We build loading cells for machine tools and win most of them by tender. We need our own six-axis industrial robot arm, standing on the floor, to lift workpieces in and out of the machines.

1. Volume is 600 arms a year. This is a middle-priced product: cost counts, but not ahead of accuracy and life.
2. It carries 12 kg at a reach of 1,098 mm, from the first axis to the wrist's centre.
3. The load may put 22 N m on the fourth and fifth axes and 9.8 N m on the sixth.
4. Speed: at least 230 degrees a second on the first three axes, 380 on the next two and 550 on the last.
5. Travel: at least 300 degrees at the base, 340 on the fourth and fifth axes and 600 on the sixth.
6. It returns to a taught point within 0.1 mm.
7. Mass is 145 kg at most, for our lifting gear.
8. Our floor plates have four M16 threads on a 250 mm square and two 8 mm pins 229 mm apart. Our grippers have eight M4 screws and a 4 mm dowel on a 56 mm circle.
9. Gripper lines, in a bundle up to 20 mm across, run inside the forearm and wrist. A 6 mm air tube and a twelve-core signal cable reach them from the foot.
10. Our cabinet supplies 200 V three-phase servo power. Mean draw is 1 kW. The arm unplugs at its foot.
11. Coolant mist and chips are everywhere: IP54.
12. Without power, every axis holds. A runaway of the first three axes is stopped mechanically.
13. Any motor can be changed with the arm on its floor plate.

The maker has a general machine shop with sheet-metal work, gear hobbing and round and flat grinding. Its suppliers stamp, forge, extrude, cast, mould, heat-treat and coat. None of them can grind gear teeth.

**Design reasoning**

## What 12 kg at full stretch asks

The links are 150 mm forward to J2, 400 mm to J3, then 200 mm up and 510 mm out to the wrist. Stretched, that is 150 + 400 + √(200² + 510²) = 1,098 mm.

A moment of 22 N m from 12 kg means a load centre 22 / 118 N = 187 mm from J5. My mass budget is 13 kg for the lower arm, 16 kg for the elbow and 13 kg for forearm and wrist. With the arm level, J2 then holds about 330 N m and J3 about 155 N m. These are estimates until the first arm is weighed.

J1 carries no weight on a level floor, only inertia. At about 40 kg m², its peak of 1,225 N m gives 30 rad/s², so it reaches full speed in 0.15 s.

## Where the motors and cables go

| Choice | Taken | Rejected, and why |
|---|---|---|
| J1 motor | 100 mm beside the axis, through spur gears | On the axis: it blocks the way for fourteen cables and lines, which would have to loop round the outside |
| J3 drive | At the elbow | Low down with a push rod: it saves J2 about 8.3 kg × 9.81 × 0.4 m = 33 N m, but the rod limits J3, which now swings 270 degrees |
| J5 and J6 motors | In the forearm, ahead of J4 | Behind the elbow, with nested tubes: no motor cable twists in J4, but two more tubes need bearings and seals, and J4 then turns J5 and J6 too |
| Wrist support | One side only | A fork: stiffer, but its second leg closes the open side where the gripper lines pass |

## Torque, axis by axis

| Axis | Needed, N m | Motor × ratio × efficiency | Result |
|---|---|---|---|
| J1 | acceleration only | 8 × 103 × 0.85 = 700 | reducer limits it to 490, peak 1,225 |
| J2 | 330 | 8 × 93 × 0.85 = 630 | reducer limits it to 412, peak 1,029 |
| J3 | 155 | 3 × 93 × 0.79 = 220 | peak 612 |
| J4 | 36, with the forearm's own weight | 0.9 × 79.3 × 0.67 = 48 | rated at 50, which must come down to 48; peak 120 |
| J5 | 33 | 0.8 × 82 × 0.67 = 44 | rated at 35, peak 70 |
| J6 | 9.8 | 0.8 × 55.9 × 0.70 = 31 | rated at 18, peak 30 |

J5 needs 33, besides the hand's own weight, because the J6 drive passes through it: 22 + 9.8 × 38/35. The efficiencies are estimates.

J1 to J3 use bought cycloidal reducers, whose own bearings carry the arm. That saves three sets of large bearing seats.

The wrist axes use hypoid sets, with a threaded pinion on a face gear. They turn the drive through a right angle and leave the middle of J4 open. J5's pinion has two starts and a lead of 9 degrees, so it passes about 70 % of the power and doesn't lock. A single start would halve the lead and waste more of the 1 kW.

## Holding the arm together

The lower arm is a hollow box about 100 × 55 mm with 8 mm walls. J2's peak gives 1,029 N m × 50 mm / 2.7 × 10⁶ mm⁴, about 20 MPa.

Twelve M6 hold the J2 reducer's case: 12 × 13 kN × 0.12 × 72.5 mm = 1,360 N m by friction, for a peak of 1,029, if the screws are ordered in class 10.9. They sit on hardened washers, so that the aluminium takes the full preload. The eight M10 on the other side run in steel inserts.

The turret's tower flares into the skirt behind, because its root carries J1 and J2 together. I estimate 40 MPa each way at the toe of the flare, of about 60 that the casting bears for long.

Every motor has a spring brake. J1 to J3 also meet hard stops within 3 degrees of their range. A J2 stop is a 20 mm pin, 101 mm from the axis: 1,029 N m gives 10.2 kN, and 10.2 kN × 23.5 mm / 785 mm³ = 305 MPa, under the 345 that this steel bears at 20 mm. In a runaway it bends and is renewed.

## Making 600 a year

| Pieces | Material | Process and what it asks |
|---|---|---|
| Pedestal | cast iron | sand cast; mass is welcome at the foot |
| Turret, lower arm, elbow, forearm, wrist beam and housing, two gear and motor covers | A356 | sand cast, most of them round cores; 1.2 degrees of draft, 3 mm on machined faces |
| Turret and elbow covers | ABS V0 | moulded in one pull, 3 mm walls |
| J4 cable guide | acetal | moulded, tapered along its tube |
| J1 boot | NBR rubber | moulded in one pull |
| J4 gear case, J4 cap, J5 seal ring, J6 nose | 6061-T6 | milled or turned |
| J4 shaft, J5 hub, cross shaft, tool flange | 42CrMo4 | turned; seats ground |
| Cable tube, spacers, keepers | C45 | turned |
| J1 and J4 spur gears | 42CrMo4, tempered | hobbed to size |
| Wrist spur gears | 16MnCr5 | hobbed, then case-hardened |
| Connector plate; cover plate; cable box, guard and bracket | S235; S355; DC01 | laser, bent where needed |
| Stops, J6 backing ring | S355 | turned, or laser-cut |
| Forearm gasket | foam | laser |

Teeth can't be ground, so the gears split in two. Those of J1 and J4 run at 11 to 13 m/s but at 540 MPa or less, so tempered steel is enough and no quench distorts them. The wrist's small gears see about 970 MPa and must be hard. They run at only 2.6 m/s, where a little distortion is bearable.

Motors, reducers, bearings, seals and the lapped hypoid and bevel sets are bought. The gear sets are cut to my sizes, so they need a supplier under contract.

## Cables that twist

The electric lines enter by one connector behind the pedestal, and the air by a union beside it. All rise through a 47 mm tube in J1. At least 600 mm of free cable takes J1's 170 degrees each way, or 283 degrees a metre.

The wrist's four cables pass J4 inside a standing acetal guide. About 280 mm of straight cable takes 190 degrees, or 680 a metre, so these are robot cables rated for 450 degrees on half a metre. The guide narrows to 40.7 mm. Beside the motor cables, a circle of about 22 mm stays free for the gripper lines.

## Assembly and service

The order is J1 reducer into turret, turret onto pedestal, lower arm with both reducers, elbow, then the forearm with its finished wrist from the front. The J4 ring gear, cap, nut and seal follow from behind.

The J1 and J4 pinions pass through their motors' pilot bores, so each motor comes out with its pinion on. Fourteen plugs fill and drain the gear rooms. Paired marks at each joint set the encoder's zero.

## Check against the brief

- **Volume and price:** the processes suit 600 a year; not costed.
- **Payload and reach:** 1,098 mm met. J2 has 412 N m for about 330. The turret's flare may see 85 MPa in an emergency stop, over the 60 it bears for long: how many stops it lasts must be worked out, then tested.
- **Wrist moments:** met in torque at J6, 18 for 9.8 N m, and at J4, 48 for 22 and at most 13 × 9.81 × 0.11 = 14 of the forearm's own. Not shown at J5, rated at 35 for 33: the hand's own weight has to be added. The life of the gears is to be tested.
- **Speed:** met for each axis alone, at 260, 280, 315, 430, 430 and 630 degrees a second for 230, 380 and 550. J5 also turns J6, so the controller must slow them when both motions add up at J6's motor.
- **Travel:** met at J1, J4 and J6, with 340, 380 and 720 degrees for 300, 340 and 600. J5 turns 380 degrees with a bare flange, but misses its target with most grippers. When the hand is folded right back, anything more than 25 mm from J6's axis on the beam's side meets the wrist beam 27 mm past the tool face. Clearing it takes a beam and forearm set further out, wider and heavier, and about 130 mm past the tool face a gripper or workpiece would still meet the forearm's tube: do your grippers need the full 340 degrees? The controller narrows J3 to keep the wrist off turret and floor.
- **Return within 0.1 mm:** missed where the load lets the teeth change flanks, elsewhere to be tested. Play of 0.02 mm on each flank, at a lever of about 21 mm in J5's gear, is 0.09 mm to either side at the tool face, and more at a long gripper. The target can hold only where the load keeps the teeth on one flank: from one to the other is 2 × 0.09 = 0.18 mm. The controller ends each return on the same slow path, with the load that the point was taught with, so that the teeth come to rest on the same flank; that is to be tested. Where it fails, J5's gear set needs a sprung half that takes up the play; the model has none.
- **Mass:** not shown. The model states 130 kg of the 145 allowed; its pieces and cables have to be added up before release.
- **Floor plate and gripper:** met in size, with four 18 mm holes on the 250 mm square and two of 8 mm 229 mm apart; eight M4 and a 4 mm hole on 56 mm. The pins' fit has to be worked out from your plates' tolerance.
- **Gripper lines:** 22 mm for 20 with the cables straight; to be tested in twist. Air and signals end at the elbow's back: met.
- **Supply:** 200 V and one plug, with the air union beside it: met. Mean draw of 1 kW is to be tested.
- **IP54:** missed as drawn, and to be tested once the arm is sealed. The motors are IP65 and the gear rooms are sealed, but the turret and elbow covers have no gasket. The elbow's needs one, and the test must show whether the connector plate does too. The elbow's gasket must pass from the rim to the deck, where the gap grows from 0.5 to 2.7 mm, and on along the J4 gear case: its path and section have to be worked out. The turret cover and the cable box are open underneath, and mist would run down an open J1 tube to the connector and batteries. A rubber boot that turns with the turret therefore closes the 19 mm between the tube and the cable clamp above it.
- **Brakes and stops:** fitted; the stops are to be tested. That the brakes hold isn't shown: the motors' order must ask for at least 330 / 93 = 3.55 N m at J2, 155 / 93 = 1.67 at J3, 36 / 79.3 = 0.46 at J4 and, before the hand's own weight is added, 33 / 82 = 0.4 at J5.
- **Motor change:** met on the floor plate, but the wrist beam must come off to reach the screws of the J5 and J6 motors. That is the price of a slim forearm. A motor takes its brake with it, and a prop can slip, so J2 or J3 is first laid on its hard stop with the hand empty, and its own weight keeps it there. J2 leans back 90 degrees with J3 at zero, which takes about 540 mm behind J1's axis; J3 turns down 90 degrees with J2 upright. The brake is then opened from the cabinet with nobody in reach, and the axis sinks the last 3 degrees or less. The stops bear 1,029 and 612 N m without bending, for 330 and 155 N m at most. Before J4's motor or the wrist beam comes off, the axes it frees are turned until their heavy side hangs lowest. If the motor can't drive the axis there, the arm hangs in a taut sling from your lifting gear until the new motor is in, for an arm that leans forward can't be lowered onto J2's rear stop. Here too the brake is first opened with nobody in reach, so that the sling has the weight before a screw is loosened.

Neither the elbow's gasket nor a wrist beam set further out is in the model that follows. The gasket must be in it before we release the arm. The forearm waits for your answer on J5.

design.py (build123d, millimetres) builds the pieces and their assembly, and ends with product, the parts list, where each made piece names the folder of its shop programs. Its other words: bodies: what moves as one, the first standing still; joins: how the copies of a body hold; joints: a tree, each at 0 in the pose drawn; couples: gears, screws, belts and cables; cables: drawn only; order: each copy with the way it comes from, and how far; show: about six seconds of the product at work; stands: false if it is held, hung or bolted down; mounted: what a wall, door or bench holds; yearly: how many are made in a year; spec: the ratings, loads, sizes and flows of such a product; drives: what moves each axis; tools: tool points with their payload. Part 1 of 5:

FILE: design.py
import math
from functools import cache
from typing import NamedTuple

from build123d import *


FRONT, REAR = Vector(1, 0, 0), Vector(-1, 0, 0)
LEFT, RIGHT = Vector(0, 1, 0), Vector(0, -1, 0)
UP, DOWN = Vector(0, 0, 1), Vector(0, 0, -1)
ORIGIN = Vector(0, 0, 0)

# ---------------------------------------------------------------- axes
J2_FORWARD, J2_HEIGHT = 150, 450
ARM_LENGTH = 400
J4_RISE = 200
FOREARM_LENGTH = 510
NOSE_LENGTH = 100
SHOULDER = Vector(J2_FORWARD, 0, J2_HEIGHT)
ELBOW = SHOULDER + UP * ARM_LENGTH
ROLL = ELBOW + UP * J4_RISE
WRIST = ROLL + FRONT * FOREARM_LENGTH

# ---------------------------------------------------------------- shop sizes
SPIGOT_PLAY = 0.08  # of a turned spigot in a milled seat
CLAMP_GAP = 0.3  # under a flange that clamps a bearing's ring, so that the ring takes the screws' force
SHIM = 0.5  # as drawn; each is chosen at assembly
STOCK = 3  # on cast faces that are machined
DRAFT = 1.2
SLOPE = math.tan(math.radians(DRAFT))
LEAD_IN = 0.5  # chamfer on seats and shaft ends
POINT = 0.5 / math.tan(math.radians(59))  # length of a drill's point, in diameters
FLANK = math.tan(math.radians(20))  # slope of a rack's teeth
PITCH = {3: 0.5, 4: 0.7, 5: 0.8, 6: 1, 8: 1.25, 10: 1.5, 12: 1.75}
CLEARANCE = {3: 3.4, 4: 4.5, 5: 5.5, 6: 6.6, 8: 9, 10: 11, 12: 13.5, 16: 18}
COUNTERBORE = {3: 5.9, 4: 7.5, 5: 9.5, 6: 11, 8: 14, 10: 18, 16: 33}
CAP_HEAD = {3: (5.5, 2.5), 4: (7, 3), 5: (8.5, 4), 6: (10, 5), 8: (13, 6), 10: (16, 8), 12: (18, 10)}  # ISO 4762: head, key
KEYS = {2: (1.2, 1), 4: (2.5, 1.8), 5: (3, 2.3), 6: (3.5, 2.8)}  # DIN 6885: width, and depth in shaft and hub
PLAIN_WASHER = {5: (5.3, 10, 1), 6: (6.4, 12, 1.6)}  # ISO 7089: bore, outside, thickness
CORD, GROOVE_WIDTH, GROOVE_DEPTH = 2, 2.7, 1.55  # O-rings
SHEET = 2  # sheet is bent to an inner radius of its thickness
DOWEL, DOWEL_FIT = 4, 0.02  # a dowel is pressed into one piece and slides into the other
DOWEL_SLOT = (5, 7)  # length and depth of the slot that a dowel beside a pilot slides into
EDGE_BREAK = 0.3  # on the open edges of the castings' machined faces; it is cut, but not drawn
COVER_WALL = 3
COVER_FILLET = COVER_WALL / 2  # in the motor covers' inside corners
SHUT_OFF = math.tan(math.radians(3))  # lean of the edges of their notches, where the mould's halves shut on each other
YELLOW, BLACK = "#f2e600 paint", "#141414 paint"


# ---------------------------------------------------------------- features
class Holes(NamedTuple):
    """Holes of one size. Their mouths lie at `at`, and `way` points out of the metal."""
    at: list
    way: Vector
    d: float
    depth: float
    thread: float = 0  # length of thread; d is then the thread's size
    pitch: float = 0
    sink: tuple = ()  # counterbore: diameter, depth
    end: str = "point"  # or through, flat
    reamed: bool = False
    lift: float = 0  # metal that stands above the mouths


class Seat(NamedTuple):
    """A stepped bore: (diameter, depth from the mouth, whether it is a fit) for each step."""
    at: Vector
    way: Vector
    steps: tuple
    cored: float = 0
    lift: float = 0


class Flat(NamedTuple):
    """An open face, milled between two opposite corners."""
    at: Vector
    way: Vector
    to: Vector
    lift: float = STOCK + 2


class Pocket(NamedTuple):
    """A milled floor at `at`, with an outline in the plane of that point."""
    at: Vector
    way: Vector
    outline: list
    lift: float
    root: float = 0  # radius between floor and wall


class Slot(NamedTuple):
    """A dowel's slot that points to a pilot: the pilot centres the part, and the slot's flanks only clock it."""
    at: Vector
    way: Vector
    pilot: Vector

    @property
    def frame(self):
        return plane(self.at, self.way, self.at - self.pilot)

    @property
    def outline(self):
        half, r = DOWEL_SLOT[0] / 2, (DOWEL + DOWEL_FIT) / 2
        return rectangle(-half, -r, half, r, r)


class Groove(NamedTuple):
    """A round groove in a face."""
    at: Vector
    way: Vector
    inner: float
    outer: float
    depth: float


class Round(NamedTuple):
    """A turned piece: (diameter, length) of each step from z = 0, outside and inside."""
    outer: tuple
    bore: tuple = ()

    @property
    def length(self):
        return sum(length for _, length in self.outer)


class Key(NamedTuple):
    width: float
    length: float
    shaft: float

    @property
    def floor(self):
        return self.shaft / 2 - KEYS[self.width][0]

    @property
    def roof(self):
        return self.shaft / 2 + KEYS[self.width][1]


class Gear(NamedTuple):
    module: float
    teeth: int
    width: float
    bore: float
    key: Key = None
    shift: float = 0  # of the profile, in modules

    @property
    def radius(self):
        return self.module * self.teeth / 2

    @property
    def backlash(self):
        return 0.025 * max(self.module, 1)

    def half_tooth(self, r):
        """Half the angle of a tooth at a radius."""
        angle, involute = math.radians(20), lambda a: math.tan(a) - a
        return ((math.pi + 4 * self.shift * FLANK) * self.module - 2 * self.backlash) / (4 * self.radius) + involute(angle) - involute(math.acos(min(self.radius * math.cos(angle) / r, 1)))

    @property
    def outside(self):
        return self.module * (self.teeth + 2 + 2 * self.shift)

    @property
    def blank(self):
        return Round(((self.outside, self.width),), ((self.bore, self.width),))


class Hypoid(NamedTuple):
    """A threaded pinion on a face gear. In the frame of the pitch plane the gear's teeth point to +z, and the pinion comes from -x."""
    teeth: int
    starts: int
    offset: float
    ring: tuple  # inner and outer radius of the teeth
    pinion: float  # pitch diameter
    length: float  # of the pinion's thread
    lash: float  # play on each flank as drawn; the lapped pair is shimmed down to 0.02
    toe: float = 0  # relief of the hollow flanks at the teeth's inner end

    @property
    def reach(self):
        """From the gear's axis to the middle of the mesh, along the pinion."""
        return math.sqrt((sum(self.ring) / 2) ** 2 - self.offset ** 2)

    @property
    def module(self):
        return 2 * abs(self.offset) / (self.teeth - 2 * self.starts * self.reach / self.pinion)

    @property
    def ratio(self):
        return self.teeth / self.starts

    @property
    def addendum(self):
        return 0.7 * self.module

    @property
    def dedendum(self):
        return 0.85 * self.module

    @property
    def outside(self):
        return self.pinion + 2 * self.addendum


class Panel(NamedTuple):
    """A flat of a sheet piece. A flange leaves the edge from a to b on its left, and has its own x along that edge."""
    outline: list
    holes: list = ()
    windows: list = ()
    flanges: list = ()


class Flange(NamedTuple):
    a: tuple
    b: tuple
    angle: float
    panel: Panel


def plane(at, way, toward=None):
    return Plane(origin=at, x_dir=toward or (LEFT if abs(way.X) > 0.9 else FRONT - way * way.X), z_dir=way)


def on(at, way, toward=None, spin=0):
    return Location(plane(at, way, toward)) * Rot(0, 0, spin)


def spots(at, way, points):
    return [plane(at, way).from_local_coords(p) for p in points]


def ring(at, way, radius, count, start=0):
    angles = [math.radians(start + 360 * k / count) for k in range(count)]
    return spots(at, way, [(radius * math.cos(a), radius * math.sin(a)) for a in angles])


def tapped(at, way, size, thread, pitch=0, through=0, lift=0):
    pitch = pitch or PITCH[size]
    if through:
        return Holes(at, way, size, through, through, pitch, end="through", lift=lift)
    return Holes(at, way, size, math.ceil(thread + 3 * pitch), thread, pitch, lift=lift)


def clear(at, way, size, depth, sunk=0, lift=0):
    return Holes(at, way, CLEARANCE[size], depth, sink=(COUNTERBORE[size], sunk) if sunk else (), end="through", lift=lift)


def washered(at, way, size, depth, sunk):
    """Counterbored for a cap screw on a hardened washer."""
    return clear(at, way, size, depth)._replace(sink=(PLAIN_WASHER[size][1] + 1, sunk))


def dowelled(at, way, depth, fit=0):
    return Holes(at, way, DOWEL + fit, depth, reamed=True)


def slotted(dowel, reducer, at, way):
    return Slot(dowel(reducer, at, way)[0], way, at)


def port(at, way, depth):
    """A mouth for an M10 x 1 taper plug, drilled on into a gear room."""
    return Holes([at], way, 10, depth, 10, 1, lift=1)


def eye(at):
    """The thread for an M10 lifting eye. There are three, round the centre of mass."""
    return tapped([at], UP, 10, 20, lift=1)


def zero_mark(at, way):
    """One of two marks that line up across a joint at its zero, where the encoder is mastered."""
    return Holes([at], way, 3, 0.5, lift=1)


def core_drill(holes):
    return round((holes.d - holes.pitch) * 20) / 20


def rectangle(x0, y0, x1, y1, r=0):
    return [(x0, y0, r), (x1, y0, r), (x1, y1, r), (x0, y1, r)]


def mirrored(half):
    """A closed outline from its half above the first axis, given from right to left."""
    return [*half, *[(p[0], -p[1], *p[2:]) for p in half[::-1] if p[1]]]


def sector(x, y, inner, outer, first, last):
    """The outline of a curved lug about a point, between two radii and two angles."""
    def side(r):
        crown = r / math.cos(math.radians(last - first) / 2)
        return [(x + reach * math.cos(math.radians(a)), y + reach * math.sin(math.radians(a)), bend) for a, reach, bend in ((first, r, 0), ((first + last) / 2, crown, 0.9 * r), (last, r, 0))]
    return [*side(outer), *side(inner)[::-1]]


def corners(points):
    """Start, middle, end and signed radius of each corner of an outline of (x, y) or (x, y, radius)."""
    found = []
    for before, here, after in zip([points[-1], *points], points, [*points[1:], points[0]]):
        p, r = Vector(*here[:2]), here[2] if len(here) > 2 else 0
        u, v = (Vector(*before[:2]) - p).normalized(), (Vector(*after[:2]) - p).normalized()
        half = math.acos(max(-1, min(1, u.dot(v)))) / 2
        middle = p + (u + v).normalized() * (r / math.sin(half) - r) if r else p
        found.append((p + u * (r / math.tan(half)), middle, p + v * (r / math.tan(half)), math.copysign(r, v.cross(u).Z)))
    return found


def sketch(points, where=Plane.XY):
    turns, edges = corners(points), []
    for (start, middle, end, r), following in zip(turns, [*turns[1:], turns[0]]):
        if r:
            edges.append(Edge.make_three_point_arc(start, middle, end))
        if (following[0] - end).length > 1e-6:
            edges.append(Edge.make_line(end, following[0]))
    return where * Face(Wire(edges))


def inset(points, by):
    """The outline moved inward, by one distance or by one for each edge."""
    count, flat = len(points), [Vector(*p[:2]) for p in points]
    by = by if isinstance(by, (list, tuple)) else [by] * count
    hand = math.copysign(1, sum(a.cross(b).Z for a, b in zip(flat, [*flat[1:], flat[0]])))
    normals = [UP.cross(b - a).normalized() * hand for a, b in zip(flat, [*flat[1:], flat[0]])]
    moved = []
    for k, p in enumerate(flat):
        m, n = normals[k - 1], normals[k]
        turn = m.cross(n).Z
        moved.append((p.X + (by[k - 1] * n.Y - by[k] * m.Y) / turn, p.Y + (by[k] * m.X - by[k - 1] * n.X) / turn, *points[k][2:]))
    return moved


def across(y):
    """The plane of x and z at y."""
    return Plane.XZ.offset(-y)


def tapered(where, points, levels, mode=Mode.ADD):
    """A loft of one outline through (level, inset) pairs; `where` gives each level's plane."""
    loft([sketch(inset(points, by), where(level)) for level, by in levels], ruled=True, mode=mode)


def drafted(where, points, *levels, parting, mode=Mode.ADD):
    """An outline that is true at the parting, and drawn in on each side of it."""
    tapered(where, points, [(level, abs(level - parting) * SLOPE) for level in levels], mode)


def spun(profile, at=ORIGIN, way=UP):
    """The solid of a profile of (radius, height) about an axis."""
    profile = [p for p, q in zip(profile, [*profile[1:], profile[0]]) if p != q]
    return Solid.revolve(sketch(profile, Plane.XZ), 360, Axis.Z).moved(on(at, way))


def hole_profile(holes):
    r, top, floor = holes.d / 2, holes.lift, -holes.depth
    wall = [(r, top)]
    if holes.sink:
        wall = [(holes.sink[0] / 2, top), (holes.sink[0] / 2, -holes.sink[1]), (r, -holes.sink[1])]
    if 0 < holes.thread < holes.depth:
        wall += [(r, -holes.thread), (core_drill(holes) / 2, -holes.thread)]
        r = core_drill(holes) / 2
    return [(0, top), *wall, (r, floor), (0, floor - 2 * r * POINT * (holes.end == "point"))]


def seat_profile(seat):
    wall, top = [], 0
    for d, depth, fit in seat.steps:
        mouth = d / 2 + LEAD_IN * fit
        wall += [(mouth, seat.lift)] * (not wall) + [(mouth, -top), (d / 2, -top - LEAD_IN * fit), (d / 2, -depth)]
        top = depth
    return [(0, seat.lift), *wall, (0, -top)]


def machine(*features):
    """Takes the machined features out of the part that is being built."""
    for feature in features:
        if isinstance(feature, Holes):
            cutters = [spun(hole_profile(feature), p, feature.way) for p in feature.at]
        elif isinstance(feature, Seat):
            cutters = [spun(seat_profile(feature), feature.at, feature.way)]
        elif isinstance(feature, Slot):
            cutters = [Solid.extrude(sketch(feature.outline, feature.frame), -feature.way * DOWEL_SLOT[1])]
        elif isinstance(feature, Groove):
            cutters = [spun(rectangle(feature.inner / 2, -feature.depth, feature.outer / 2, 0), feature.at, feature.way)]
        else:
            where = plane(feature.at, feature.way)
            outline = feature.outline if isinstance(feature, Pocket) else rectangle(0, 0, *tuple(where.to_local_coords(feature.to))[:2])
            cutters = [Solid.extrude(sketch(outline, where), feature.way * feature.lift)]
            if isinstance(feature, Pocket) and feature.root:
                cutters = [cutters[0].fillet(feature.root, cutters[0].faces().sort_by(Axis(ORIGIN, feature.way))[0].edges())]
        add(cutters, mode=Mode.SUBTRACT)


def stepped(steps, side):
    """(radius, z) along turned steps, with each outside corner chamfered; side is 1 outside and -1 in a bore."""
    points, z = [], 0
    for k, (d, length) in enumerate(steps):
        for level, way, other in ((z, 1, k - 1), (z + length, -1, k + 1)):
            ledge = side * (d - steps[other][0]) / 2 if 0 <= other < len(steps) else 1
            edge = min(LEAD_IN, ledge / 2, length / 4)
            points += [(d / 2 - side * edge, level), (d / 2, level + way * edge)][::way] if ledge > 0 else [(d / 2, level)]
        z += length
    return points


def turn(piece):
    inner = stepped(piece.bore, -1)[::-1] if piece.bore else [(0, piece.length), (0, 0)]
    revolve(sketch([*stepped(piece.outer, 1), *inner], Plane.XZ), Axis.Z)


def keyway(key, z):
    """The seat of a key in a shaft, on its +x side."""
    return Pocket(Vector(key.floor, 0, z), FRONT, rectangle(-key.width / 2, -key.length / 2, key.width / 2, key.length / 2, key.width / 2), key.width)


def hub_keyway(key, z0, z1):
    extrude(sketch(rectangle(0, -key.width / 2, key.roof, key.width / 2), Plane.XY.offset(z0)), z1 - z0, UP, mode=Mode.SUBTRACT)


def tooth_outline(gear, play=0):
    """20 degree involute teeth, with a tooth on +x; play: on each flank."""
    half, polar = lambda r: gear.half_tooth(r) + play / r, lambda r, a: Vector(r * math.cos(a), r * math.sin(a))
    flank, step, edges = [gear.radius + (k + gear.shift) * gear.module for k in (-0.85, 0.1, 1.05)], 2 * math.pi / gear.teeth, []
    for a in (k * step for k in range(gear.teeth)):
        edges += [Edge.make_three_point_arc(*[polar(r, a - half(r)) for r in flank]),
                  Edge.make_line(polar(flank[2], a - half(flank[2])), polar(flank[2], a + half(flank[2]))),
                  Edge.make_three_point_arc(*[polar(r, a + half(r)) for r in flank[::-1]]),
                  Edge.make_three_point_arc(polar(flank[0], a + half(flank[0])), polar(gear.radius + (gear.shift - 1.25) * gear.module, a + step / 2), polar(flank[0], a + step - half(flank[0])))]
    return Face(Wire(edges))


def teeth(gear):
    extrude(Plane.XY.offset(-1) * tooth_outline(gear), gear.width + 2, UP, mode=Mode.INTERSECT)


def shaft_teeth(gear, z):
    """Cuts teeth into a shaft, from the neck that ends at z."""
    gaps = Face(Wire.make_circle(gear.outside), [tooth_outline(gear).outer_wire()])
    extrude(Plane.XY.offset(z - 1) * gaps, gear.width + 2, UP, mode=Mode.SUBTRACT)


def face_teeth(gear, pitch_plane):
    """Cuts the involute spirals of a hypoid's face gear."""
    lead, middle = math.atan(gear.starts * gear.module / gear.pinion), sum(gear.ring) / 2
    base = math.copysign(gear.module * gear.teeth / 2 * math.cos(lead), gear.offset)
    first, mesh, last = (math.sqrt(r ** 2 - base ** 2) for r in (gear.ring[0] - 0.3, middle, gear.ring[1] + 0.3))
    start, rolls = math.atan2(gear.offset, -gear.reach) - math.atan2(base, -mesh), [first + k * (last - first) / 4 for k in range(5)]

    def outline(z):
        half = (math.pi * gear.module / 4 + z * FLANK) * math.cos(lead) + gear.lash
        sides = [half] * 5, [-half - gear.toe * (1 - k / 4) ** 3 for k in range(5)]
        a, b = ([Vector(-roll, base, z).rotate(Axis.Z, math.degrees(start - (roll - mesh + by) / base)) for roll, by in zip(rolls, side)] for side in sides)
        return Wire([Edge.make_spline(a), Edge.make_line(a[-1], b[-1]), Edge.make_spline(b[::-1]), Edge.make_line(b[0], a[0])])
    gap = Solid.make_loft([outline(-gear.dedendum), outline(gear.dedendum)], ruled=True)
    add([gap.rotate(Axis.Z, 360 * k / gear.teeth).moved(pitch_plane) for k in range(gear.teeth)], mode=Mode.SUBTRACT)


def pinion_thread(gear, mesh, end):
    """Cuts a hypoid pinion's thread from its end, a pitch at a time, with a tooth at the point of mesh."""
    pitch, r, deep = math.pi * gear.module, gear.pinion / 2, gear.dedendum
    section = sketch([(r + h, side * (pitch / 4 + h * FLANK)) for h, side in ((-deep, -1), (deep, -1), (deep, 1), (-deep, 1))], Plane.XZ)
    groove = Solid.sweep(section, Wire([Edge.make_helix(gear.starts * pitch, pitch, r, lefthand=gear.offset > 0)]), is_frenet=True)
    first = end - gear.length
    phase = math.degrees(math.atan2(mesh.Y, mesh.X)) - math.copysign(360, gear.offset) * ((first - mesh.Z) / pitch - 0.5) / gear.starts
    for k in range(math.ceil(gear.length / pitch + 0.5)):
        for start in range(gear.starts):
            add(groove.rotate(Axis.Z, phase + 360 * start / gear.starts).moved(Pos(0, 0, first + k * pitch)), mode=Mode.SUBTRACT)


def fold(panel, thickness=SHEET, place=Location()):
    """Adds a flat of sheet with its bends and flanges."""
    cutouts = [Wire.make_circle(d / 2, Plane((x, y, 0))) for x, y, d in panel.holes] + [sketch(w).outer_wire() for w in panel.windows]
    add(Solid.extrude(Face(sketch(panel.outline).outer_wire(), cutouts), UP * thickness).moved(place))
    for a, b, angle, child in panel.flanges:
        along = Vector(*b) - Vector(*a)
        edge, centre = place * on(Vector(*a), UP, along), 2 * thickness if angle > 0 else -thickness
        section = sketch(rectangle(0, 0, along.length, thickness), Plane.XZ)
        add(Solid.revolve(section, abs(angle), Axis((0, 0, centre), (math.copysign(1, angle), 0, 0))).moved(edge))
        fold(child, thickness, edge * Pos(0, 0, centre) * Rot(angle, 0, 0) * Pos(0, 0, -centre))


# ---------------------------------------------------------------- bought drives
class Motor(NamedTuple):
    side: float
    pilot: float
    circle: float  # of the flange's screws
    screw: int
    flange: float
    lengths: tuple  # stator, brake, encoder
    encoder: float
    shoulder: float  # from the flange to the shaft's shoulder
    tip: float  # and to its end
    key: Key
    end_screw: int
    plug: float
    grams: float
    name: str

    @property
    def journal(self):
        return self.key.shaft + 4

    @property
    def seal(self):
        return self.journal, self.journal + 10, 2 * MOTOR_SPIGOT

    @property
    def key_at(self):
        return (self.shoulder + self.tip) / 2


class Reducer(NamedTuple):
    outer: float
    flange: float
    pilot: float
    spigot: float
    carrier: float
    face: float  # from the mounting face to the output face
    bore: float
    case_screws: tuple  # radius, count, size
    output_screws: tuple
    ratio: float
    grams: tuple  # case, carrier, each main bearing, seal, input gear
    name: str


MAIN_MOTOR = Motor(130, 110, 145, 8, 12, (112, 38, 35), 76, 26, 45.5, Key(6, 14, 19), 8, 20, 9600, "AC servo motor 200 V 2.5 kW, 8 N m, 4500 rpm, IP65, with oil seal, brake and absolute encoder")  # J1 and J2
J3_MOTOR = Motor(90, 80, 100, 6, 9, (82, 30, 28), 60, 16, 36, Key(5, 16, 14), 5, 15, 4500, "AC servo motor 200 V 1.2 kW, 3 N m, 5000 rpm, IP65, with oil seal, brake and absolute encoder")
J4_MOTOR = Motor(60, 50, 70, 4, 7, (62, 24, 18), 46, 10, 20.8, Key(4, 10, 11), 5, 14, 1600, "AC servo motor 200 V 0.5 kW, 0.9 N m, 6000 rpm, IP65, with oil seal, brake and absolute encoder")
WRIST_MOTOR = Motor(42, 30, 46, 4, 8, (100, 26, 20), 36, 8, 17, Key(2, 6, 8), 3, 11, 1050, "AC servo motor 200 V 0.5 kW, 0.8 N m, 6000 rpm, IP65, with oil seal, brake and absolute encoder")  # J5 and J6
MOTOR_SPIGOT, MOTOR_PLAY = 3, 0.03
J1_REDUCER = Reducer(222, 42, 182, 14, 166, 52, 58, (101, 8, 10), (66, 8, 10), 32.54, (5700, 7200, 180, 50, 1250), "hollow cycloidal reducer 222 mm, 32.54 to 1, 490 N m")
J2_REDUCER = Reducer(159, 20, 130, 16, 118, 45, 32, (72.5, 12, 6), (45, 8, 10), 93, (2100, 3700, 120, 25, 190), "cycloidal reducer 159 mm, 93 to 1, 412 N m")
J3_REDUCER = Reducer(126, 22, 104, 10, 94, 50, 25, (57.5, 12, 5), (35, 8, 8), 93, (1300, 2200, 90, 20, 110), "cycloidal reducer 126 mm, 93 to 1, 245 N m")
REDUCER_PILOT = 4  # how far a carrier enters the link that it is bolted to
J4_OFFSET, HYPOID_OFFSET = 30, 18  # of the J4 pinion and of the wrist's two
J4_HYPOID = Hypoid(42, 1, -J4_OFFSET, (42, 55), 12, 22, 0.07)
J5_HYPOID = Hypoid(45, 2, HYPOID_OFFSET, (25, 35), 12.5, 19.5, 0.05, 0.2)  # a lead of 9 degrees: 70 % efficient, and it does not lock
J6_HYPOID = Hypoid(50, 3, HYPOID_OFFSET, (24, 31), 12.5, 16, 0.07, 0.2)  # 12 degrees, 75 %
BEVEL_TEETH, BEVEL_MODULE, BEVEL_FACE = (38, 35), 2, 6.5  # on the cross shaft, on the flange

# bore, outside, width
J1_BEARING, J1_SEAL = (70, 90, 10), (55, 72, 8)
J4_FRONT_BEARING, J4_FRONT_SEAL = (65, 85, 10), (70, 90, 8)
J4_REAR_BEARING, J4_REAR_SEAL = (60, 78, 10), (55, 85, 8)
J5_BEARING, J5_SEAL = (50, 80, 13), (60, 72, 6)
J6_BEARING, J6_SEAL, J6_INNER_SEAL = (60, 76, 8), (65, 75, 6), (53, 61, 4)
J4_PINION_BEARING, WRIST_PINION_BEARING = (15, 35, 11), (10, 30, 9)  # 40 degree contact, for the hypoids' thrust; the wrist's run in tandem
CROSS_BEARING, NEEDLE_BEARING = (17, 30, 7), (22, 28, 12)
PINION_NEEDLES = (15, 21, 12)  # close behind the thread of each wrist pinion

# spur gears
J1_PINION, CENTRE_GEAR = Gear(2, 24, 20, 19, MAIN_MOTOR.key), Gear(2, 76, 16, 74)
J4_PINION, J4_WHEEL = Gear(1.25, 36, 11, 11, J4_MOTOR.key), Gear(1.25, 68, 10, 16, Key(4, 8, 16))
WRIST_PINION, WRIST_WHEEL = Gear(0.6, 14, 9, 0, shift=0.4), Gear(0.6, 51, 9, 8, Key(2, 8, 8), -0.4)


# Of each bearing one ring at most is pressed, and the other slides, so that it keeps its clearance
def housing(bearing):
    """The bore that an outer ring is pressed into."""
    return round(bearing[1] - (0.02 if bearing[1] > 50 else 0.01), 2)


def cup_seat(bearing, light=False):
    """The bore that holds a drawn cup by its grip alone: N6 in steel, R6 in light alloy."""
    return round(bearing[1] - (0.03 if light else 0.02), 2)


def sliding(bearing):
    """The bore that an outer ring slides into."""
    return bearing[1] + 0.01


def journal(bearing):
    """The seat that an inner ring is pressed onto."""
    return bearing[0] + 0.01


def slip(bearing):
    """The seat that an inner ring slides onto."""
    return bearing[0] - 0.01


def case_screws(reducer, at, way):
    radius, count, _ = reducer.case_screws
    return ring(at, way, radius, count, 180 / count if reducer is J1_REDUCER else 0)


def output_screws(reducer, at, way):
    radius, count, _ = reducer.output_screws
    return ring(at, way, radius, count, 180 / count)


def case_dowel(reducer, at, way):
    radius, count, _ = reducer.case_screws
    return ring(at, way, radius, 1, 0 if reducer is J1_REDUCER else 180 / count)


def output_dowel(reducer, at, way):
    return ring(at, way, reducer.output_screws[0], 1)


def motor_screws(motor, at, way):
    return ring(at, way, motor.circle / 2, 4, 45)


# ---------------------------------------------------------------- stops
# Each meets 3 degrees or less beyond its axis's range, stays elastic at the drive's peak, and in a runaway bends and is renewed
STOP_PIN, STOP_DEPTH = 20, 40  # pressed to the floor of its hole
STOP_SLEEVE = (19.5, 30, 22)  # bore, outside, length
J1_PIN_LENGTH = 60
J1_STOP_THICKNESS, J1_STOP_FOOT, J1_STOP_SCREWS = 20, 16, (-28, 28)
J1_STOP_HALF = [(39, 0), (39, J1_STOP_FOOT, 2), (10.5, J1_STOP_FOOT, 4), (6, 50), (6, 67, 2)]
J1_STOP = Panel([*J1_STOP_HALF, *[(-p[0], *p[1:]) for p in J1_STOP_HALF[::-1]]])
J1_STOP_HOLES = clear([Vector(x, J1_STOP_FOOT, J1_STOP_THICKNESS / 2) for x in J1_STOP_SCREWS], LEFT, 10, J1_STOP_FOOT)
J2_STOP = Round(((STOP_PIN + 0.04, 72),))  # two for J2 and one for J3, in the lower arm

# ---------------------------------------------------------------- pedestal; its origin is the middle of the mounting face
BASE, FOOT_HEIGHT = 283, 20
ANCHOR_SQUARE = 250  # four M16
FOOT_QUARTER = [(135, 48, 6), (BASE / 2, 61, 6), (BASE / 2, BASE / 2, 16), (77, BASE / 2, 6), (43, 124, 6)]
CONE_FOOT, CONE_TOP, CONE_HEIGHT = 156, 130, 218
PEDESTAL_FLATS = rectangle(-123, -122, 134, 122)
PEDESTAL_TOP = 232
PEDESTAL_WALL, DECK_UNDERSIDE, DECK_HOLE = 15, 206, 92
CONNECTOR_FACE = Vector(-124, 0, 115)
CONNECTOR_WINDOW = (92, 140)
J1_PIN_AT, J1_PIN_BOSS = Vector(129, 0, CONE_HEIGHT), (21, 168)  # radius and foot of its boss
PEDESTAL_STOP = Holes([J1_PIN_AT], UP, STOP_PIN - DOWEL_FIT, STOP_DEPTH + 2, sink=(STOP_SLEEVE[1] + 1, 2), end="flat", reamed=True, lift=1)
J1_OUTPUT = Vector(0, 0, PEDESTAL_TOP - REDUCER_PILOT)
ANCHOR_HOLES = clear(ring(UP * FOOT_HEIGHT, UP, ANCHOR_SQUARE / math.sqrt(2), 4, 45), UP, 16, FOOT_HEIGHT, 2, lift=1)
PEDESTAL_SOLE = Flat(Vector(-BASE / 2, -BASE / 2, 0), DOWN, Vector(BASE / 2, BASE / 2, 0))
PEDESTAL_CROWN = Flat(Vector(-115, -115, PEDESTAL_TOP), UP, Vector(115, 115, PEDESTAL_TOP))
PEDESTAL_SEAT = Seat(UP * PEDESTAL_TOP, UP, ((J1_REDUCER.carrier, REDUCER_PILOT, True),), DECK_HOLE)
PEDESTAL_BOLTS = clear(output_screws(J1_REDUCER, UP * DECK_UNDERSIDE, DOWN), DOWN, 10, J1_OUTPUT.Z - DECK_UNDERSIDE, 2, lift=1)
PEDESTAL_DOWEL = slotted(output_dowel, J1_REDUCER, J1_OUTPUT, UP)
PEDESTAL_LOCATORS = Holes(ring(ORIGIN, DOWN, 114.5, 2, 90), DOWN, 8, 12, reamed=True)  # for two pins in the floor plate
GREASE_WAY = Holes([J1_OUTPUT + LEFT * J1_REDUCER.output_screws[0]], UP, 8, 13)  # old grease leaves J1 through the carrier
J1_OUTLET = port(Vector(0, 116, 217), LEFT, 50)._replace(lift=2)
PEDESTAL_MARK = zero_mark(Vector(0, -116.4, 206), RIGHT)
PEDESTAL_BACK = Flat(CONNECTOR_FACE + Vector(0, -70, -88), REAR, CONNECTOR_FACE + Vector(0, 70, 92), 8)
PLATE_SCREWS = [(x, y) for x in (-53.5, 53.5) for y in (-66, 0, 66)]
PEDESTAL_PLATE_HOLES = tapped(spots(CONNECTOR_FACE, REAR, PLATE_SCREWS), REAR, 5, 9)

# connector plate
PLATE_THICKNESS = 4
SOCKET_AT, BATTERY_AT, AIR_AT, EARTH_AT = (23, 0), (-23, -12), (-32, 50), (-12, 50)
SOCKET_CUTOUT, SOCKET_SCREWS = (35, 112), (32, 130)  # rectangular connector, size 24 B
BATTERY_CUTOUT, BATTERY_SCREWS, HOLDER_SCREWS = (34, 34), 50, 70  # the lid and the holder have two screws each
CONNECTOR_PLATE = Panel(rectangle(-60, -74, 60, 74, 6), [(x, y, CLEARANCE[5]) for x, y in PLATE_SCREWS],
                        [rectangle(x - w / 2, y - h / 2, x + w / 2, y + h / 2, 2) for (x, y), (w, h) in ((SOCKET_AT, SOCKET_CUTOUT), (BATTERY_AT, BATTERY_CUTOUT))])
SOCKET_HOLES = [(SOCKET_AT[0] + i * SOCKET_SCREWS[0] / 2, SOCKET_AT[1] + j * SOCKET_SCREWS[1] / 2) for i in (-1, 1) for j in (-1, 1)]
BATTERY_HOLES, HOLDER_HOLES = ([(BATTERY_AT[0], BATTERY_AT[1] + j * apart / 2) for j in (-1, 1)] for apart in (BATTERY_SCREWS, HOLDER_SCREWS))
PLATE_TAPS = tapped(spots(UP * PLATE_THICKNESS, UP, [*SOCKET_HOLES, *BATTERY_HOLES, *HOLDER_HOLES, EARTH_AT]), UP, 4, 0, through=PLATE_THICKNESS)
PLATE_AIR_PORT = tapped(spots(UP * PLATE_THICKNESS, UP, [AIR_AT]), UP, 12, 0, 1, through=PLATE_THICKNESS)

# ---------------------------------------------------------------- turret; its origin is the pedestal's
TURRET_SOLE = J1_OUTPUT.Z + J1_REDUCER.face
SKIRT = [(135, TURRET_SOLE - STOCK), (134.6, 294), (122, 326, 3), (92, 326, 5), (82, 345, 3)]
COLLAR = [(30, 340), (62, 340), (48, 368), (36, 368), (30, 360)]
SKIRT_PAD, SKIRT_PAD_TOP = rectangle(-37, -135, 37, -100), 296
REAR_LUG, REAR_LUG_TOP = rectangle(-149, -64, -90, 64, 3), 315
TOWER = [(62, 285), (152, 285), (211, 364), (238, 402), (238, 527), (221, 545), (79, 545), (62, 527)]
TOWER_FACE, TOWER_RELIEF = -56, 4
TOWER_FOOT, TOWER_FOOT_LEVELS = rectangle(42, -72, 100, 20, 5), [(324, 0), (364, 22)]  # the tower's rear flares into the skirt, so that its root is no notch
TOWER_PADS = [[(62, 347.5), (110, 347.5), (150, 440), (210, 490), (210, 545), (79, 545), (62, 527)], rectangle(200, 444, 238, 476)]
TOWER_LUG, LUG_FACE = sector(J2_FORWARD, J2_HEIGHT, 86, 112, 210.5, 259.5), -81  # the J2 stops meet its ends
MOTOR_BLOCK_POCKET = [(59, 160, 10), (-59, 160, 10), (-59, 101, 3), (-35, 111, 3), (-18, 135, 20), (18, 135, 20), (35, 111, 3), (59, 101, 3)]
J1_MOTOR_AT = Vector(0, J1_PINION.radius + CENTRE_GEAR.radius, 348)
J2_MOTOR_AT = SHOULDER + RIGHT * 12
J2_MOUNT = SHOULDER + LEFT * TOWER_FACE
J1_BEARING_AT, J1_GEAR_ROOM = 324, 81
TURRET_UNDERSIDE = Flat(Vector(-150, -137, TURRET_SOLE), DOWN, Vector(140, 170, TURRET_SOLE))
TURRET_SEAT = Seat(UP * TURRET_SOLE, DOWN, ((J1_REDUCER.pilot, J1_REDUCER.spigot + 1, True),), J1_REDUCER.pilot - 2 * STOCK)
TURRET_BEARING_SEAT = Seat(UP * (J1_BEARING_AT - 2), DOWN, ((sliding(J1_BEARING), 12, True), (84, 14, False), (J1_SEAL[1], 22, True)), 60)
J1_BOOT_SEAT = Seat(TURRET_BEARING_SEAT.at + UP * TURRET_BEARING_SEAT.steps[-1][1], DOWN, ((66, 26, True),), 60)  # over the tube's seal, through the collar
TURRET_BOLTS = tapped(case_screws(J1_REDUCER, UP * TURRET_SOLE, DOWN), DOWN, 10, 21)
TURRET_DOWEL = slotted(case_dowel, J1_REDUCER, UP * TURRET_SOLE, DOWN)
J1_STOP_SEAT = Pocket(Vector(-J1_PIN_AT.X, 0, TURRET_SOLE + 8), DOWN, rectangle(-16, -J1_STOP_HALF[0][0] - 0.2, 16, J1_STOP_HALF[0][0] + 0.2, 5.5), 8)  # its ends take the blow
J1_STOP_AT = J1_STOP_SEAT.at + FRONT * (J1_STOP_THICKNESS / 2)
TURRET_STOP = tapped([J1_STOP_SEAT.at + LEFT * y for y in J1_STOP_SCREWS], DOWN, 10, 16.5)
J1_MOTOR_PAD = Pocket(J1_MOTOR_AT, UP, rectangle(-82, -69, 82, 82, 11), STOCK + 2)
J1_MOTOR_SEAT = Seat(J1_MOTOR_AT, UP, ((MAIN_MOTOR.pilot, MOTOR_SPIGOT + 1, True), (56, 49, False), (28, 58, False)))
J1_MOTOR_HOLES = tapped(motor_screws(MAIN_MOTOR, J1_MOTOR_AT, UP), UP, 8, 15)
J1_GREASE_PORT, J2_OUTLET = port(Vector(-148.4, 0, 304), REAR, 70), port(Vector(237.4, -28, 431), FRONT, 40)
TURRET_EYES = [eye(Vector(95, -28, 544)), eye(Vector(-130, 48, REAR_LUG_TOP))._replace(sink=(26, 0), lift=9)]
TURRET_MARKS = [zero_mark(Vector(0, -134.7, 288), RIGHT), zero_mark(Vector(237, -47, J2_HEIGHT), FRONT)]  # J1 and J2
TOWER_SEAT = Seat(J2_MOUNT, RIGHT, ((J2_REDUCER.outer + 7, 0, False), (J2_REDUCER.pilot, J2_REDUCER.spigot + 1, True), (MAIN_MOTOR.pilot, J2_MOTOR_AT.Y - TOWER_FACE + STOCK + 1, True)),
                  MAIN_MOTOR.pilot - 2 * STOCK, STOCK + 1)
TOWER_BOLTS = washered(case_screws(J2_REDUCER, SHOULDER, LEFT), LEFT, 6, -TOWER_FACE, 31.5)
TOWER_DOWEL = slotted(case_dowel, J2_REDUCER, J2_MOUNT, RIGHT)
BOX_SCREWS = [(68, 413), (73, 501)]
TOWER_BOX_HOLES = tapped(spots(LEFT * TOWER_FACE, RIGHT, BOX_SCREWS), RIGHT, 5, 12)
J2_MOTOR_POCKET = Pocket(J2_MOTOR_AT, LEFT, rectangle(-69, -69, 69, 69, 11), 13)
J2_MOTOR_SEAT = Seat(J2_MOTOR_AT, LEFT, ((MAIN_MOTOR.pilot, MOTOR_SPIGOT, True),))  # its lead-in
J2_MOTOR_HOLES = tapped(motor_screws(MAIN_MOTOR, J2_MOTOR_AT, LEFT), LEFT, 8, 15)
TURRET_SPACERS = [(75, 404), (75, 512)]
TOWER_SPACER_HOLES = tapped(spots(ORIGIN, RIGHT, TURRET_SPACERS), LEFT, 6, 12)

# J1 cable tube and centre gear
CABLE_TUBE = Round(((80, 5), (J1_REDUCER.bore - 0.04, 10), (J1_SEAL[0], 115), (J1_SEAL[0] - 2, 3)), ((47, 133),))  # its tip leads the seal's lip on
CABLE_TUBE_GROOVE = (J1_REDUCER.bore - 2 * GROOVE_DEPTH, 8, 8 + GROOVE_WIDTH)  # diameter, from, to
CABLE_TUBE_HOLES = clear(ring(ORIGIN, DOWN, 34.5, 4, 45), DOWN, 5, CABLE_TUBE.outer[0][1])
CENTRE_GEAR_AT = 304
CENTRE_GEAR_HOLES = clear(ring(UP * CENTRE_GEAR.width, UP, 45, 6), UP, 6, CENTRE_GEAR.width, 6.5)
J1_SLEEVE_AT = 244  # the reducer's hollow input
J1_SLEEVE = Round(((72, 52), (104, 8), (CENTRE_GEAR.bore - 0.02, J1_BEARING_AT - CENTRE_GEAR_AT), (journal(J1_BEARING), J1_BEARING[2])), ((J1_REDUCER.bore, 90),))
J1_SLEEVE_HOLES = tapped([Vector(p.X, p.Y, CENTRE_GEAR_AT - J1_SLEEVE_AT) for p in CENTRE_GEAR_HOLES.at], UP, 6, 0, through=J1_SLEEVE.outer[1][1])

# turret motor cover: its mouth, and how far each edge is drawn in at each y
TURRET_COVER = [(-108, 362), (209, 362), (238, 402), (238, 527), (221, 545), (95, 545), (36, 577), (-56, 577), (-108, 548)]
TURRET_COVER_LEVELS = [(0.3, [0] * 9), (140, [3, 5, 6, 5, 4, 9, 15, 9, 5]), (180, [15, 21, 23, 23, 21, 27, 34, 26, 14])]
COVER_KINK, COVER_KINK_ANGLE = -48, 25  # where the mouth turns away toward the rear
J1_MOTOR_NOTCH, J1_NOTCH_END = rectangle(-115, 355, 69, 380), 169  # its outline at its far end
COVER_PLATE_THICKNESS = 3
HARNESS_CLAMP_AT = Vector(0, COVER_PLATE_THICKNESS / 2, 385)  # over the J1 tube
HARNESS_CLAMP, CLAMP_SCREWS = (48, 20, 3), (-35, 35)  # bore, width and thickness of its band
COVER_PLATE_WINDOW = [(-28, 372, 2), (-28, 398, 2), (-38, 398, 2), (-38, 452, 16), (38, 452, 16), (38, 398, 2), (28, 398, 2), (28, 372, 2)]  # the clamp grips its two tongues
COVER_PLATE = Panel([(COVER_KINK, 372), *COVER_PLATE_WINDOW, (82, 372, 3), (82, 547, 3), (34, 573, 3), (COVER_KINK, 573)],
                    [(x, z, CLEARANCE[6]) for x, z in (*TURRET_SPACERS, *[(x, HARNESS_CLAMP_AT.Z) for x in CLAMP_SCREWS])],
                    flanges=[Flange((COVER_KINK, 372), (COVER_KINK, 573), -COVER_KINK_ANGLE, Panel([(0, 0), (201, 0), (200, 5), (172, 59, 3), (0, 59, 3)]))])
BOX_DEPTH, HOOD_ANGLE = 53, 52
HOOD = Panel([(0, 0), (58, 0), (58, 82, 3), (50, 82, 2), (50, 42, 21), (8, 42, 21), (8, 82, 2), (0, 82, 3)])
CABLE_BOX = Panel([(-76, 381), (50, 381, 3), (50, 395), (74, 410), (74, 417), (67, 428), (67, 475), (84, 498), (84, 509, 3), (-52, 509), (-76, 445)],
                  [(x, z, CLEARANCE[5]) for x, z in BOX_SCREWS],
                  flanges=[Flange((-52, 509), (61, 509), -90, Panel([(0, 0), (113, 0), (113, BOX_DEPTH, 2), (0, BOX_DEPTH, 2)])),
                           Flange((-75.25, 447), (-53.5, 505), -90, Panel([(0, 0), (math.hypot(21.75, 58), 0), (math.hypot(21.75, 58), BOX_DEPTH, 2), (0, BOX_DEPTH, 2)])),
                           Flange((-76, 385), (-76, 443), -90, Panel([(0, 0), (58, 0), (58, BOX_DEPTH, 2), (0, BOX_DEPTH, 2)])),
                           Flange((-14, 381), (-72, 381), HOOD_ANGLE, HOOD)])

# ---------------------------------------------------------------- lower arm; its origin lies on J2
ARM_PARTING, ARM_FACE, ARM_WALL = -107, -160, 8
# z, half width at the parting and at the outer face, y of the outer and the inner face
ARM_ROWS = [(0, 82, 64, -126, -84), (70, 63, 55, -141, -84), (110, 55, 50, -150, -97), (154, 52, 48, ARM_FACE, -105),
            (322, 52, 48, ARM_FACE, -105), (335, 53, 48, ARM_FACE, -101), (365, 57, 50, -154, -92), (ARM_LENGTH, 62, 53, -147, -92)]
LOWER_FACE, LOWER_RIM = -127, -78
ARM_CREASE = 1.4  # by which each side stands out half way to the outer face
UPPER_FACE, UPPER_RIM = -148, -88
LOWER_BOSS = [(67, LOWER_FACE), (79, -118), (84, ARM_PARTING), (83.4, LOWER_RIM + STOCK)]
UPPER_BOSS = [(55, UPPER_FACE), (61, -137), (63.6, -124), (64, ARM_PARTING), (63.5, UPPER_RIM + STOCK)]
LOWER_NOTCH, UPPER_NOTCH = [(-66, -4), (66, -4), (9, 70), (-9, 70)], [(-47, 404), (-20, 338), (20, 338), (47, 404)]
ARM_HOLLOW, CORE_WINDOWS, CORE_WINDOW = (122, 296), (180, 270), 40
ELBOW_FACE = -62
J2_OUTPUT = LEFT * (TOWER_FACE - J2_REDUCER.face)
J3_OUTPUT = Vector(0, ELBOW_FACE - J3_REDUCER.face, ARM_LENGTH)
ARM_RIMS = [Flat(Vector(-86, LOWER_RIM, -86), LEFT, Vector(86, LOWER_RIM, 86)), Flat(Vector(-66, UPPER_RIM, ARM_LENGTH - 66), LEFT, Vector(66, UPPER_RIM, ARM_LENGTH + 66))]
ARM_SEATS = [Seat(Vector(0, rim, output.Z), LEFT, ((reducer.pilot + 4, rim - output.Y - REDUCER_PILOT, False), (reducer.carrier, rim - output.Y, True)), reducer.carrier - 2 * STOCK)
             for rim, output, reducer in ((LOWER_RIM, J2_OUTPUT, J2_REDUCER), (UPPER_RIM, J3_OUTPUT, J3_REDUCER))]
ARM_WINDOW_SEATS = [Seat(Vector(0, ARM_ROWS[3][4], z), LEFT, ((CORE_WINDOW, ARM_WALL + 1, False),), CORE_WINDOW - 4) for z in CORE_WINDOWS]
INSERT, INSERT_SUNK = (10, 14, 15), 0.3  # steel bushes for the J2 carrier screws: inner and outer thread, length
ARM_LOWER_BOLTS = tapped(output_screws(J2_REDUCER, J2_OUTPUT, LEFT), LEFT, INSERT[1], 17.6, 1.5)._replace(depth=20, end="flat")
ARM_UPPER_BOLTS = tapped(output_screws(J3_REDUCER, J3_OUTPUT, LEFT), LEFT, 8, 20)
ARM_DOWELS = [slotted(output_dowel, reducer, output, LEFT) for output, reducer in ((J2_OUTPUT, J2_REDUCER), (J3_OUTPUT, J3_REDUCER))]
STOP_FACE, STOP_BOSS = -96, 31
ARM_STOPS = Holes([p for z, radius, angle in ((0, 101, 70), (0, 101, 110), (ARM_LENGTH, 81, 262)) for p in ring(Vector(0, STOP_FACE, z), RIGHT, radius, 1, angle)],
                  LEFT, STOP_PIN, STOP_DEPTH, sink=(STOP_BOSS + 2, 0), end="flat", reamed=True, lift=13)  # J2, J2, J3
ARM_MARKS = [zero_mark(Vector(83.4, -83, 0), FRONT), zero_mark(Vector(-63.6, -93, ARM_LENGTH), REAR)]  # J2 and J3
ARM_GREASE_PORTS = [tapped([Vector(0, face, output.Z)], RIGHT, 10, 0, 1, through=output.Y - face) for face, output in ((LOWER_FACE, J2_OUTPUT), (UPPER_FACE, J3_OUTPUT))]
ARM_DIMPLE = Holes([Vector(-68, -122, -23)], RIGHT, 8, 5, lift=6)
GUARD_AT, GUARD_LENGTH, GUARD_HEIGHT = 186, 54, 24
GUARD_SCREWS = (39, 8.5)
ARM_GUARD_HOLES = tapped(spots(Vector(0, ARM_FACE, GUARD_AT - 8), RIGHT, [(i * GUARD_SCREWS[0], j * GUARD_SCREWS[1]) for i in (-1, 1) for j in (-1, 1)]), RIGHT, 5, 7.3)
GUARD_TAB = Panel([(0, 0), (40, 0), (40, 7), (55, 7, 2), (55, 25, 2), (38, 25, 2), (38, 31, 2), (44, 31, 2), (44, 38, 2), (-4, 38, 2), (-4, 31, 2), (2, 31, 2), (2, 25, 2), (-15, 25, 2), (-15, 7, 2), (0, 7)])


def guard_side(hand):
    """One wall of the guard with its foot."""
    length, height, reach = GUARD_LENGTH - 4, GUARD_HEIGHT - 3 * SHEET, GUARD_SCREWS[0] - 26
    foot = Panel([(0, 0), (length, 0), (length, 22, 3), (0, 22, 3)], [(length / 2 - hand * 8 + j * GUARD_SCREWS[1], reach, CLEARANCE[5]) for j in (-1, 1)])
    return Panel(rectangle(0, 0, length, height), flanges=[Flange((0, height), (length, height), 90, foot)])

GUARD = Panel(rectangle(-20, -GUARD_LENGTH / 2, 20, GUARD_LENGTH / 2),
              flanges=[*[Flange((-20 * hand, -hand * (GUARD_LENGTH / 2 - 2)), (-20 * hand, hand * (GUARD_LENGTH / 2 - 2)), -90, guard_side(hand)) for hand in (1, -1)],
                       *[Flange((-20 * hand, hand * GUARD_LENGTH / 2), (20 * hand, hand * GUARD_LENGTH / 2), 12, GUARD_TAB) for hand in (1, -1)]])

# ---------------------------------------------------------------- elbow; its origin lies on J3
ELBOW_PARTING = -22
HEAD_REAR, HEAD_FRONT = -52, 55
HEAD_ROWS = [(HEAD_REAR - STOCK, 74, 35, 34, 89), (12, 74, 35, 34, 89), (HEAD_FRONT, 64, 28, 27, 71)]  # x; half width and half flat of the side; half flat and height of the top
HEAD_TOP = J4_RISE + HEAD_ROWS[0][4]
ELBOW_PLATE = [(-76.5, -50), (72, -50), (72, 8), (109, 20), (109, 88), (29, 101), (-76.5, 98)]
ELBOW_RIM = [(-77, -55), (116, -55), (116, 88), (29, 102), (-77, 99)]
ELBOW_GUSSET, GUSSET_TOP, GUSSET_RUN = rectangle(60, -49.6, 86, 20), -50, 14  # a slope from the plate's front side down to the rim
ELBOW_ROOM = [(-71, -49, 6), (66, -49, 6), (66, 14, 6), (104, 26, 6), (104, 76, 6), (-71, 76, 6)]
CABLE_WAY, CABLE_WAY_FLOOR = [(66, 20, 6), (104, 30, 6), (104, 79, 6), (-71, 79, 3), (-71, 42, 3), (-50, 42, 6), (-30, 54, 6), (34, 54, 6)], -48
ELBOW_LUG = sector(0, 0, 67.5, 87, 4.7, 69.3)  # the J3 stop meets its ends
GEAR_CASE_SIDE = 65  # the cover's step lies on it, clear of the J4 motor's plugs
DECK_PLAN = [(-72, ELBOW_PARTING), (118, ELBOW_PARTING), (118, 52.5), (102, GEAR_CASE_SIDE + COVER_WALL), (62, GEAR_CASE_SIDE + COVER_WALL), (43, 82), (-18, 82), (-30, 92), (-72, 92)]
NECK = rectangle(HEAD_REAR - STOCK, 90, 30, 175)
SIDE_PAD, SIDE_PAD_FACE = [(-51, 118), (-18, 118), (-18, 168), (-12, 168), (-12, 230), (-51, 230)], -78
SIDE_SEATS, SIDE_SEAT = [(-43, J4_RISE + 22), (-43, J4_RISE - 18)], (15, 1)  # side and height of each
SMALL_PAD = rectangle(5, 118, 22, 136)
EYE_BOSS = (27, 11)
SUMP = rectangle(-25, -50, -9, 50, 6)  # under the J4 gears, clear of the cap's lowest screw
J3_BOSS = (65.4, 66.3)  # radius at the reducer's end and at the parting; it walls in the screws' counterbores
DECK = 80  # underside
J3_MOUNT = LEFT * ELBOW_FACE
J3_MOTOR_AT = RIGHT * 32
J4_PINION_AT = Vector(13, J4_OFFSET, DECK)
J4_PINION_BOSS = (23, 85, 135)  # radius, from, to
J4_MOTOR_Y = 18
J4_MOTOR_AT = Vector(J4_PINION_AT.X + math.sqrt((J4_PINION.radius + J4_WHEEL.radius) ** 2 - (J4_OFFSET - J4_MOTOR_Y) ** 2), J4_MOTOR_Y, 54)
GEAR_CASE = [(-39, -21, 6), (111, -21, 6), (111, 51, 6), (98, GEAR_CASE_SIDE, 6), (55, GEAR_CASE_SIDE, 12), (41, 81, 6), (-17, 81, 6), (-39, 58, 6)]
GEAR_CASE_SCREWS = [(-31, -11), (45, -13), (89, -14), (88, 50.5), (37, 74), (-30, 57)]
GEAR_CASE_DOWELS = [(-18, -14), (70, 50)]
CABLE_ENTRY = Vector(84, ELBOW_FACE, 57)
ELBOW_SPACERS = [(-62, -34), (-62, 34)]
BRACKET_SCREWS = [(92, 20.5), (102, 32)]
ELBOW_FLAT = Seat(J3_MOUNT, RIGHT, ((J3_REDUCER.outer + 6, 0, False), (J3_REDUCER.pilot, J3_REDUCER.spigot + 1, True), (J3_MOTOR.pilot, J3_MOTOR_AT.Y - ELBOW_FACE + STOCK + 1, True)),
                  J3_MOTOR.pilot - 2 * STOCK, STOCK + 1)
ELBOW_BOLTS = washered(case_screws(J3_REDUCER, LEFT * ELBOW_PARTING, LEFT), LEFT, 5, ELBOW_PARTING - ELBOW_FACE, 27)
ELBOW_DOWEL = slotted(case_dowel, J3_REDUCER, J3_MOUNT, RIGHT)
ELBOW_ENTRY = Seat(CABLE_ENTRY, RIGHT, ((45, 0.5, False), (38, 30, False)), lift=22)
ELBOW_BRACKET_HOLES = tapped(spots(J3_MOUNT, RIGHT, BRACKET_SCREWS), RIGHT, 5, 9)
SIDE_PAD_HOLES = tapped(spots(LEFT * (SIDE_PAD_FACE - SIDE_SEAT[1]), RIGHT, SIDE_SEATS), RIGHT, 6, 7)
TOOL_PORTS = tapped([Vector(-75.5, -34, z) for z in (50, 69)], REAR, 12, 0, 1, through=5, lift=2)._replace(sink=(18, 0))  # tool signals and air
J3_MOTOR_PAD = Pocket(J3_MOTOR_AT, LEFT, rectangle(-69, -49, 50, 47, 11), STOCK + 1)
J3_MOTOR_SEAT = Seat(J3_MOTOR_AT, LEFT, ((J3_MOTOR.pilot, MOTOR_SPIGOT, True),))  # its lead-in
J3_MOTOR_HOLES = tapped(motor_screws(J3_MOTOR, J3_MOTOR_AT, LEFT), LEFT, 6, 13)
ELBOW_SPACER_HOLES = tapped(spots(J3_MOTOR_AT, RIGHT, ELBOW_SPACERS), LEFT, 6, 11)
DECK_FLAT = Pocket(LEFT * ELBOW_PARTING, LEFT, rectangle(-84, -DECK, 132, 23 - DECK, 10.5), 116)
DECK_HOLES = tapped(spots(UP * DECK, UP, GEAR_CASE_SCREWS), DOWN, 4, 6.7)
DECK_DOWELS = dowelled(spots(UP * DECK, UP, GEAR_CASE_DOWELS), DOWN, 7, DOWEL_FIT)
DECK_WAY = Holes([Vector(-54, 76, DECK)], DOWN, 20, 19, sink=(24, 12), end="through")  # for the wrist's cables and their grommet
J4_UPPER_BEARING_AT = 126
J4_PINION_BORE = Seat(J4_PINION_AT, DOWN, ((sliding(J4_PINION_BEARING), J4_UPPER_BEARING_AT + J4_PINION_BEARING[2] - DECK, True), (25, 75, False)))
HEAD_BACK = Flat(Vector(HEAD_REAR, -85, 104), REAR, Vector(HEAD_REAR, 85, HEAD_TOP + 6))
HEAD_CAP_SEAT = Seat(Vector(HEAD_REAR, 0, J4_RISE), REAR, ((138, 8, False), (114, 24, True)), 108)
CAP_SCREW_RADIUS = 62.5
HEAD_CAP_HOLES = tapped(ring(Vector(HEAD_REAR + 8, 0, J4_RISE), REAR, CAP_SCREW_RADIUS, 6, 30), REAR, 5, 10)
HEAD_NOSE = Flat(Vector(HEAD_FRONT, -68, J4_RISE - 74), FRONT, Vector(HEAD_FRONT, 68, J4_RISE + 74))
HEAD_BEARING_SEAT = Seat(Vector(HEAD_FRONT, 0, J4_RISE), FRONT, ((100, 12, False), (J4_FRONT_SEAL[1], 21, True), (housing(J4_FRONT_BEARING), 31, True), (78, 35, False)), 72)
HEAD_CROWN = Flat(Vector(HEAD_REAR - 4, -38, HEAD_TOP), UP, Vector(42, 38, HEAD_TOP))
HEAD_TOP_HOLES = tapped(spots(UP * HEAD_TOP, UP, [(x, y) for x in (-43, 2) for y in (-25, 25)]), UP, 6, 10)
HEAD_EYE = eye(Vector(EYE_BOSS[0], 0, HEAD_TOP))
ELBOW_MARKS = [zero_mark(Vector(-75.8, -57, 0), REAR), zero_mark(Vector(50, -22, J4_RISE + 72.8), UP)._replace(lift=2)]  # J3 and J4
HEAD_OIL_PORT = tapped([Vector(-8, HEAD_ROWS[0][1], J4_RISE)], LEFT, 10, 0, 1, through=12)
J3_OUTLET, J4_DRAIN = port(Vector(-76.2, -43, -15), REAR, 42), port(Vector(-19, -ELBOW_FACE, 109), LEFT, 15)

# J4 gear case, in the elbow's frame
CASE_FLOOR, CASE_BOSS, CASE_BOSS_DIAMETER = 63.5, 47, 44
J4_LOWER_BEARING_AT = CASE_FLOOR - J4_PINION_BEARING[2]
J4_GEARS_AT = J4_MOTOR_AT.Z + J4_MOTOR.shoulder
CASE_WHEEL_ROOM = Seat(J4_PINION_AT, UP, ((90, DECK - CASE_FLOOR, False), (sliding(J4_PINION_BEARING), DECK - J4_LOWER_BEARING_AT + SHIM, True), (25, DECK - J4_LOWER_BEARING_AT + 2, False)))
CASE_MOTOR_BORE = Seat(Vector(J4_MOTOR_AT.X, J4_MOTOR_Y, DECK), UP, ((J4_MOTOR.pilot, DECK - J4_MOTOR_AT.Z + 1, True),))
CASE_MOTOR_HOLES = Holes(motor_screws(J4_MOTOR, J4_MOTOR_AT, DOWN), DOWN, 4, 7.3, 6.1, PITCH[4])  # they end under the wheel room
CASE_SCREW_HOLES = clear(spots(UP * J4_MOTOR_AT.Z, UP, GEAR_CASE_SCREWS), DOWN, 4, DECK - J4_MOTOR_AT.Z, 6.5)
CASE_DOWEL_HOLES = dowelled(spots(UP * DECK, UP, GEAR_CASE_DOWELS), UP, 8, -DOWEL_FIT)
CASE_COVER_HOLE = tapped([Vector(76, GEAR_CASE_SIDE, 66)], LEFT, 6, 9)  # holds the front of the elbow cover
CASE_DRAIN = tapped([Vector(GEAR_CASE[1][0], J4_MOTOR_Y, 62)], FRONT, 10, 0, 1, through=10, lift=1)  # just above the motor's seal
SHORT = 0.3  # a wheel's seat ends so far inside the wheel, so that the wheel takes the clamp or thrust
J4_HYPOID_PINION = Round(((journal(J4_PINION_BEARING), J4_GEARS_AT + SHORT - J4_LOWER_BEARING_AT), (J4_WHEEL.bore + 0.02, J4_WHEEL.width - SHORT),
                          (20, J4_UPPER_BEARING_AT - J4_GEARS_AT - J4_WHEEL.width), (journal(J4_PINION_BEARING), J4_PINION_BEARING[2] + 2), (J4_HYPOID.outside, 32)))
J4_PITCH_PLANE = Pos(0, 0, J4_PINION_AT.X - J4_HYPOID.pinion / 2) * Rot(0, 0, 90)
J4_WHEEL_KEY_AT = J4_GEARS_AT + J4_WHEEL.width / 2 - J4_LOWER_BEARING_AT

# J4 hollow shaft and its cap
WRIST_BORE, J4_SPIGOT = 48, 62
J4_SHAFT_REAR, J4_HUB_AT, J4_RING_SEAT, J4_KEY_AT, J4_FRONT_BEARING_AT = -53, -21, 5, -8, 24
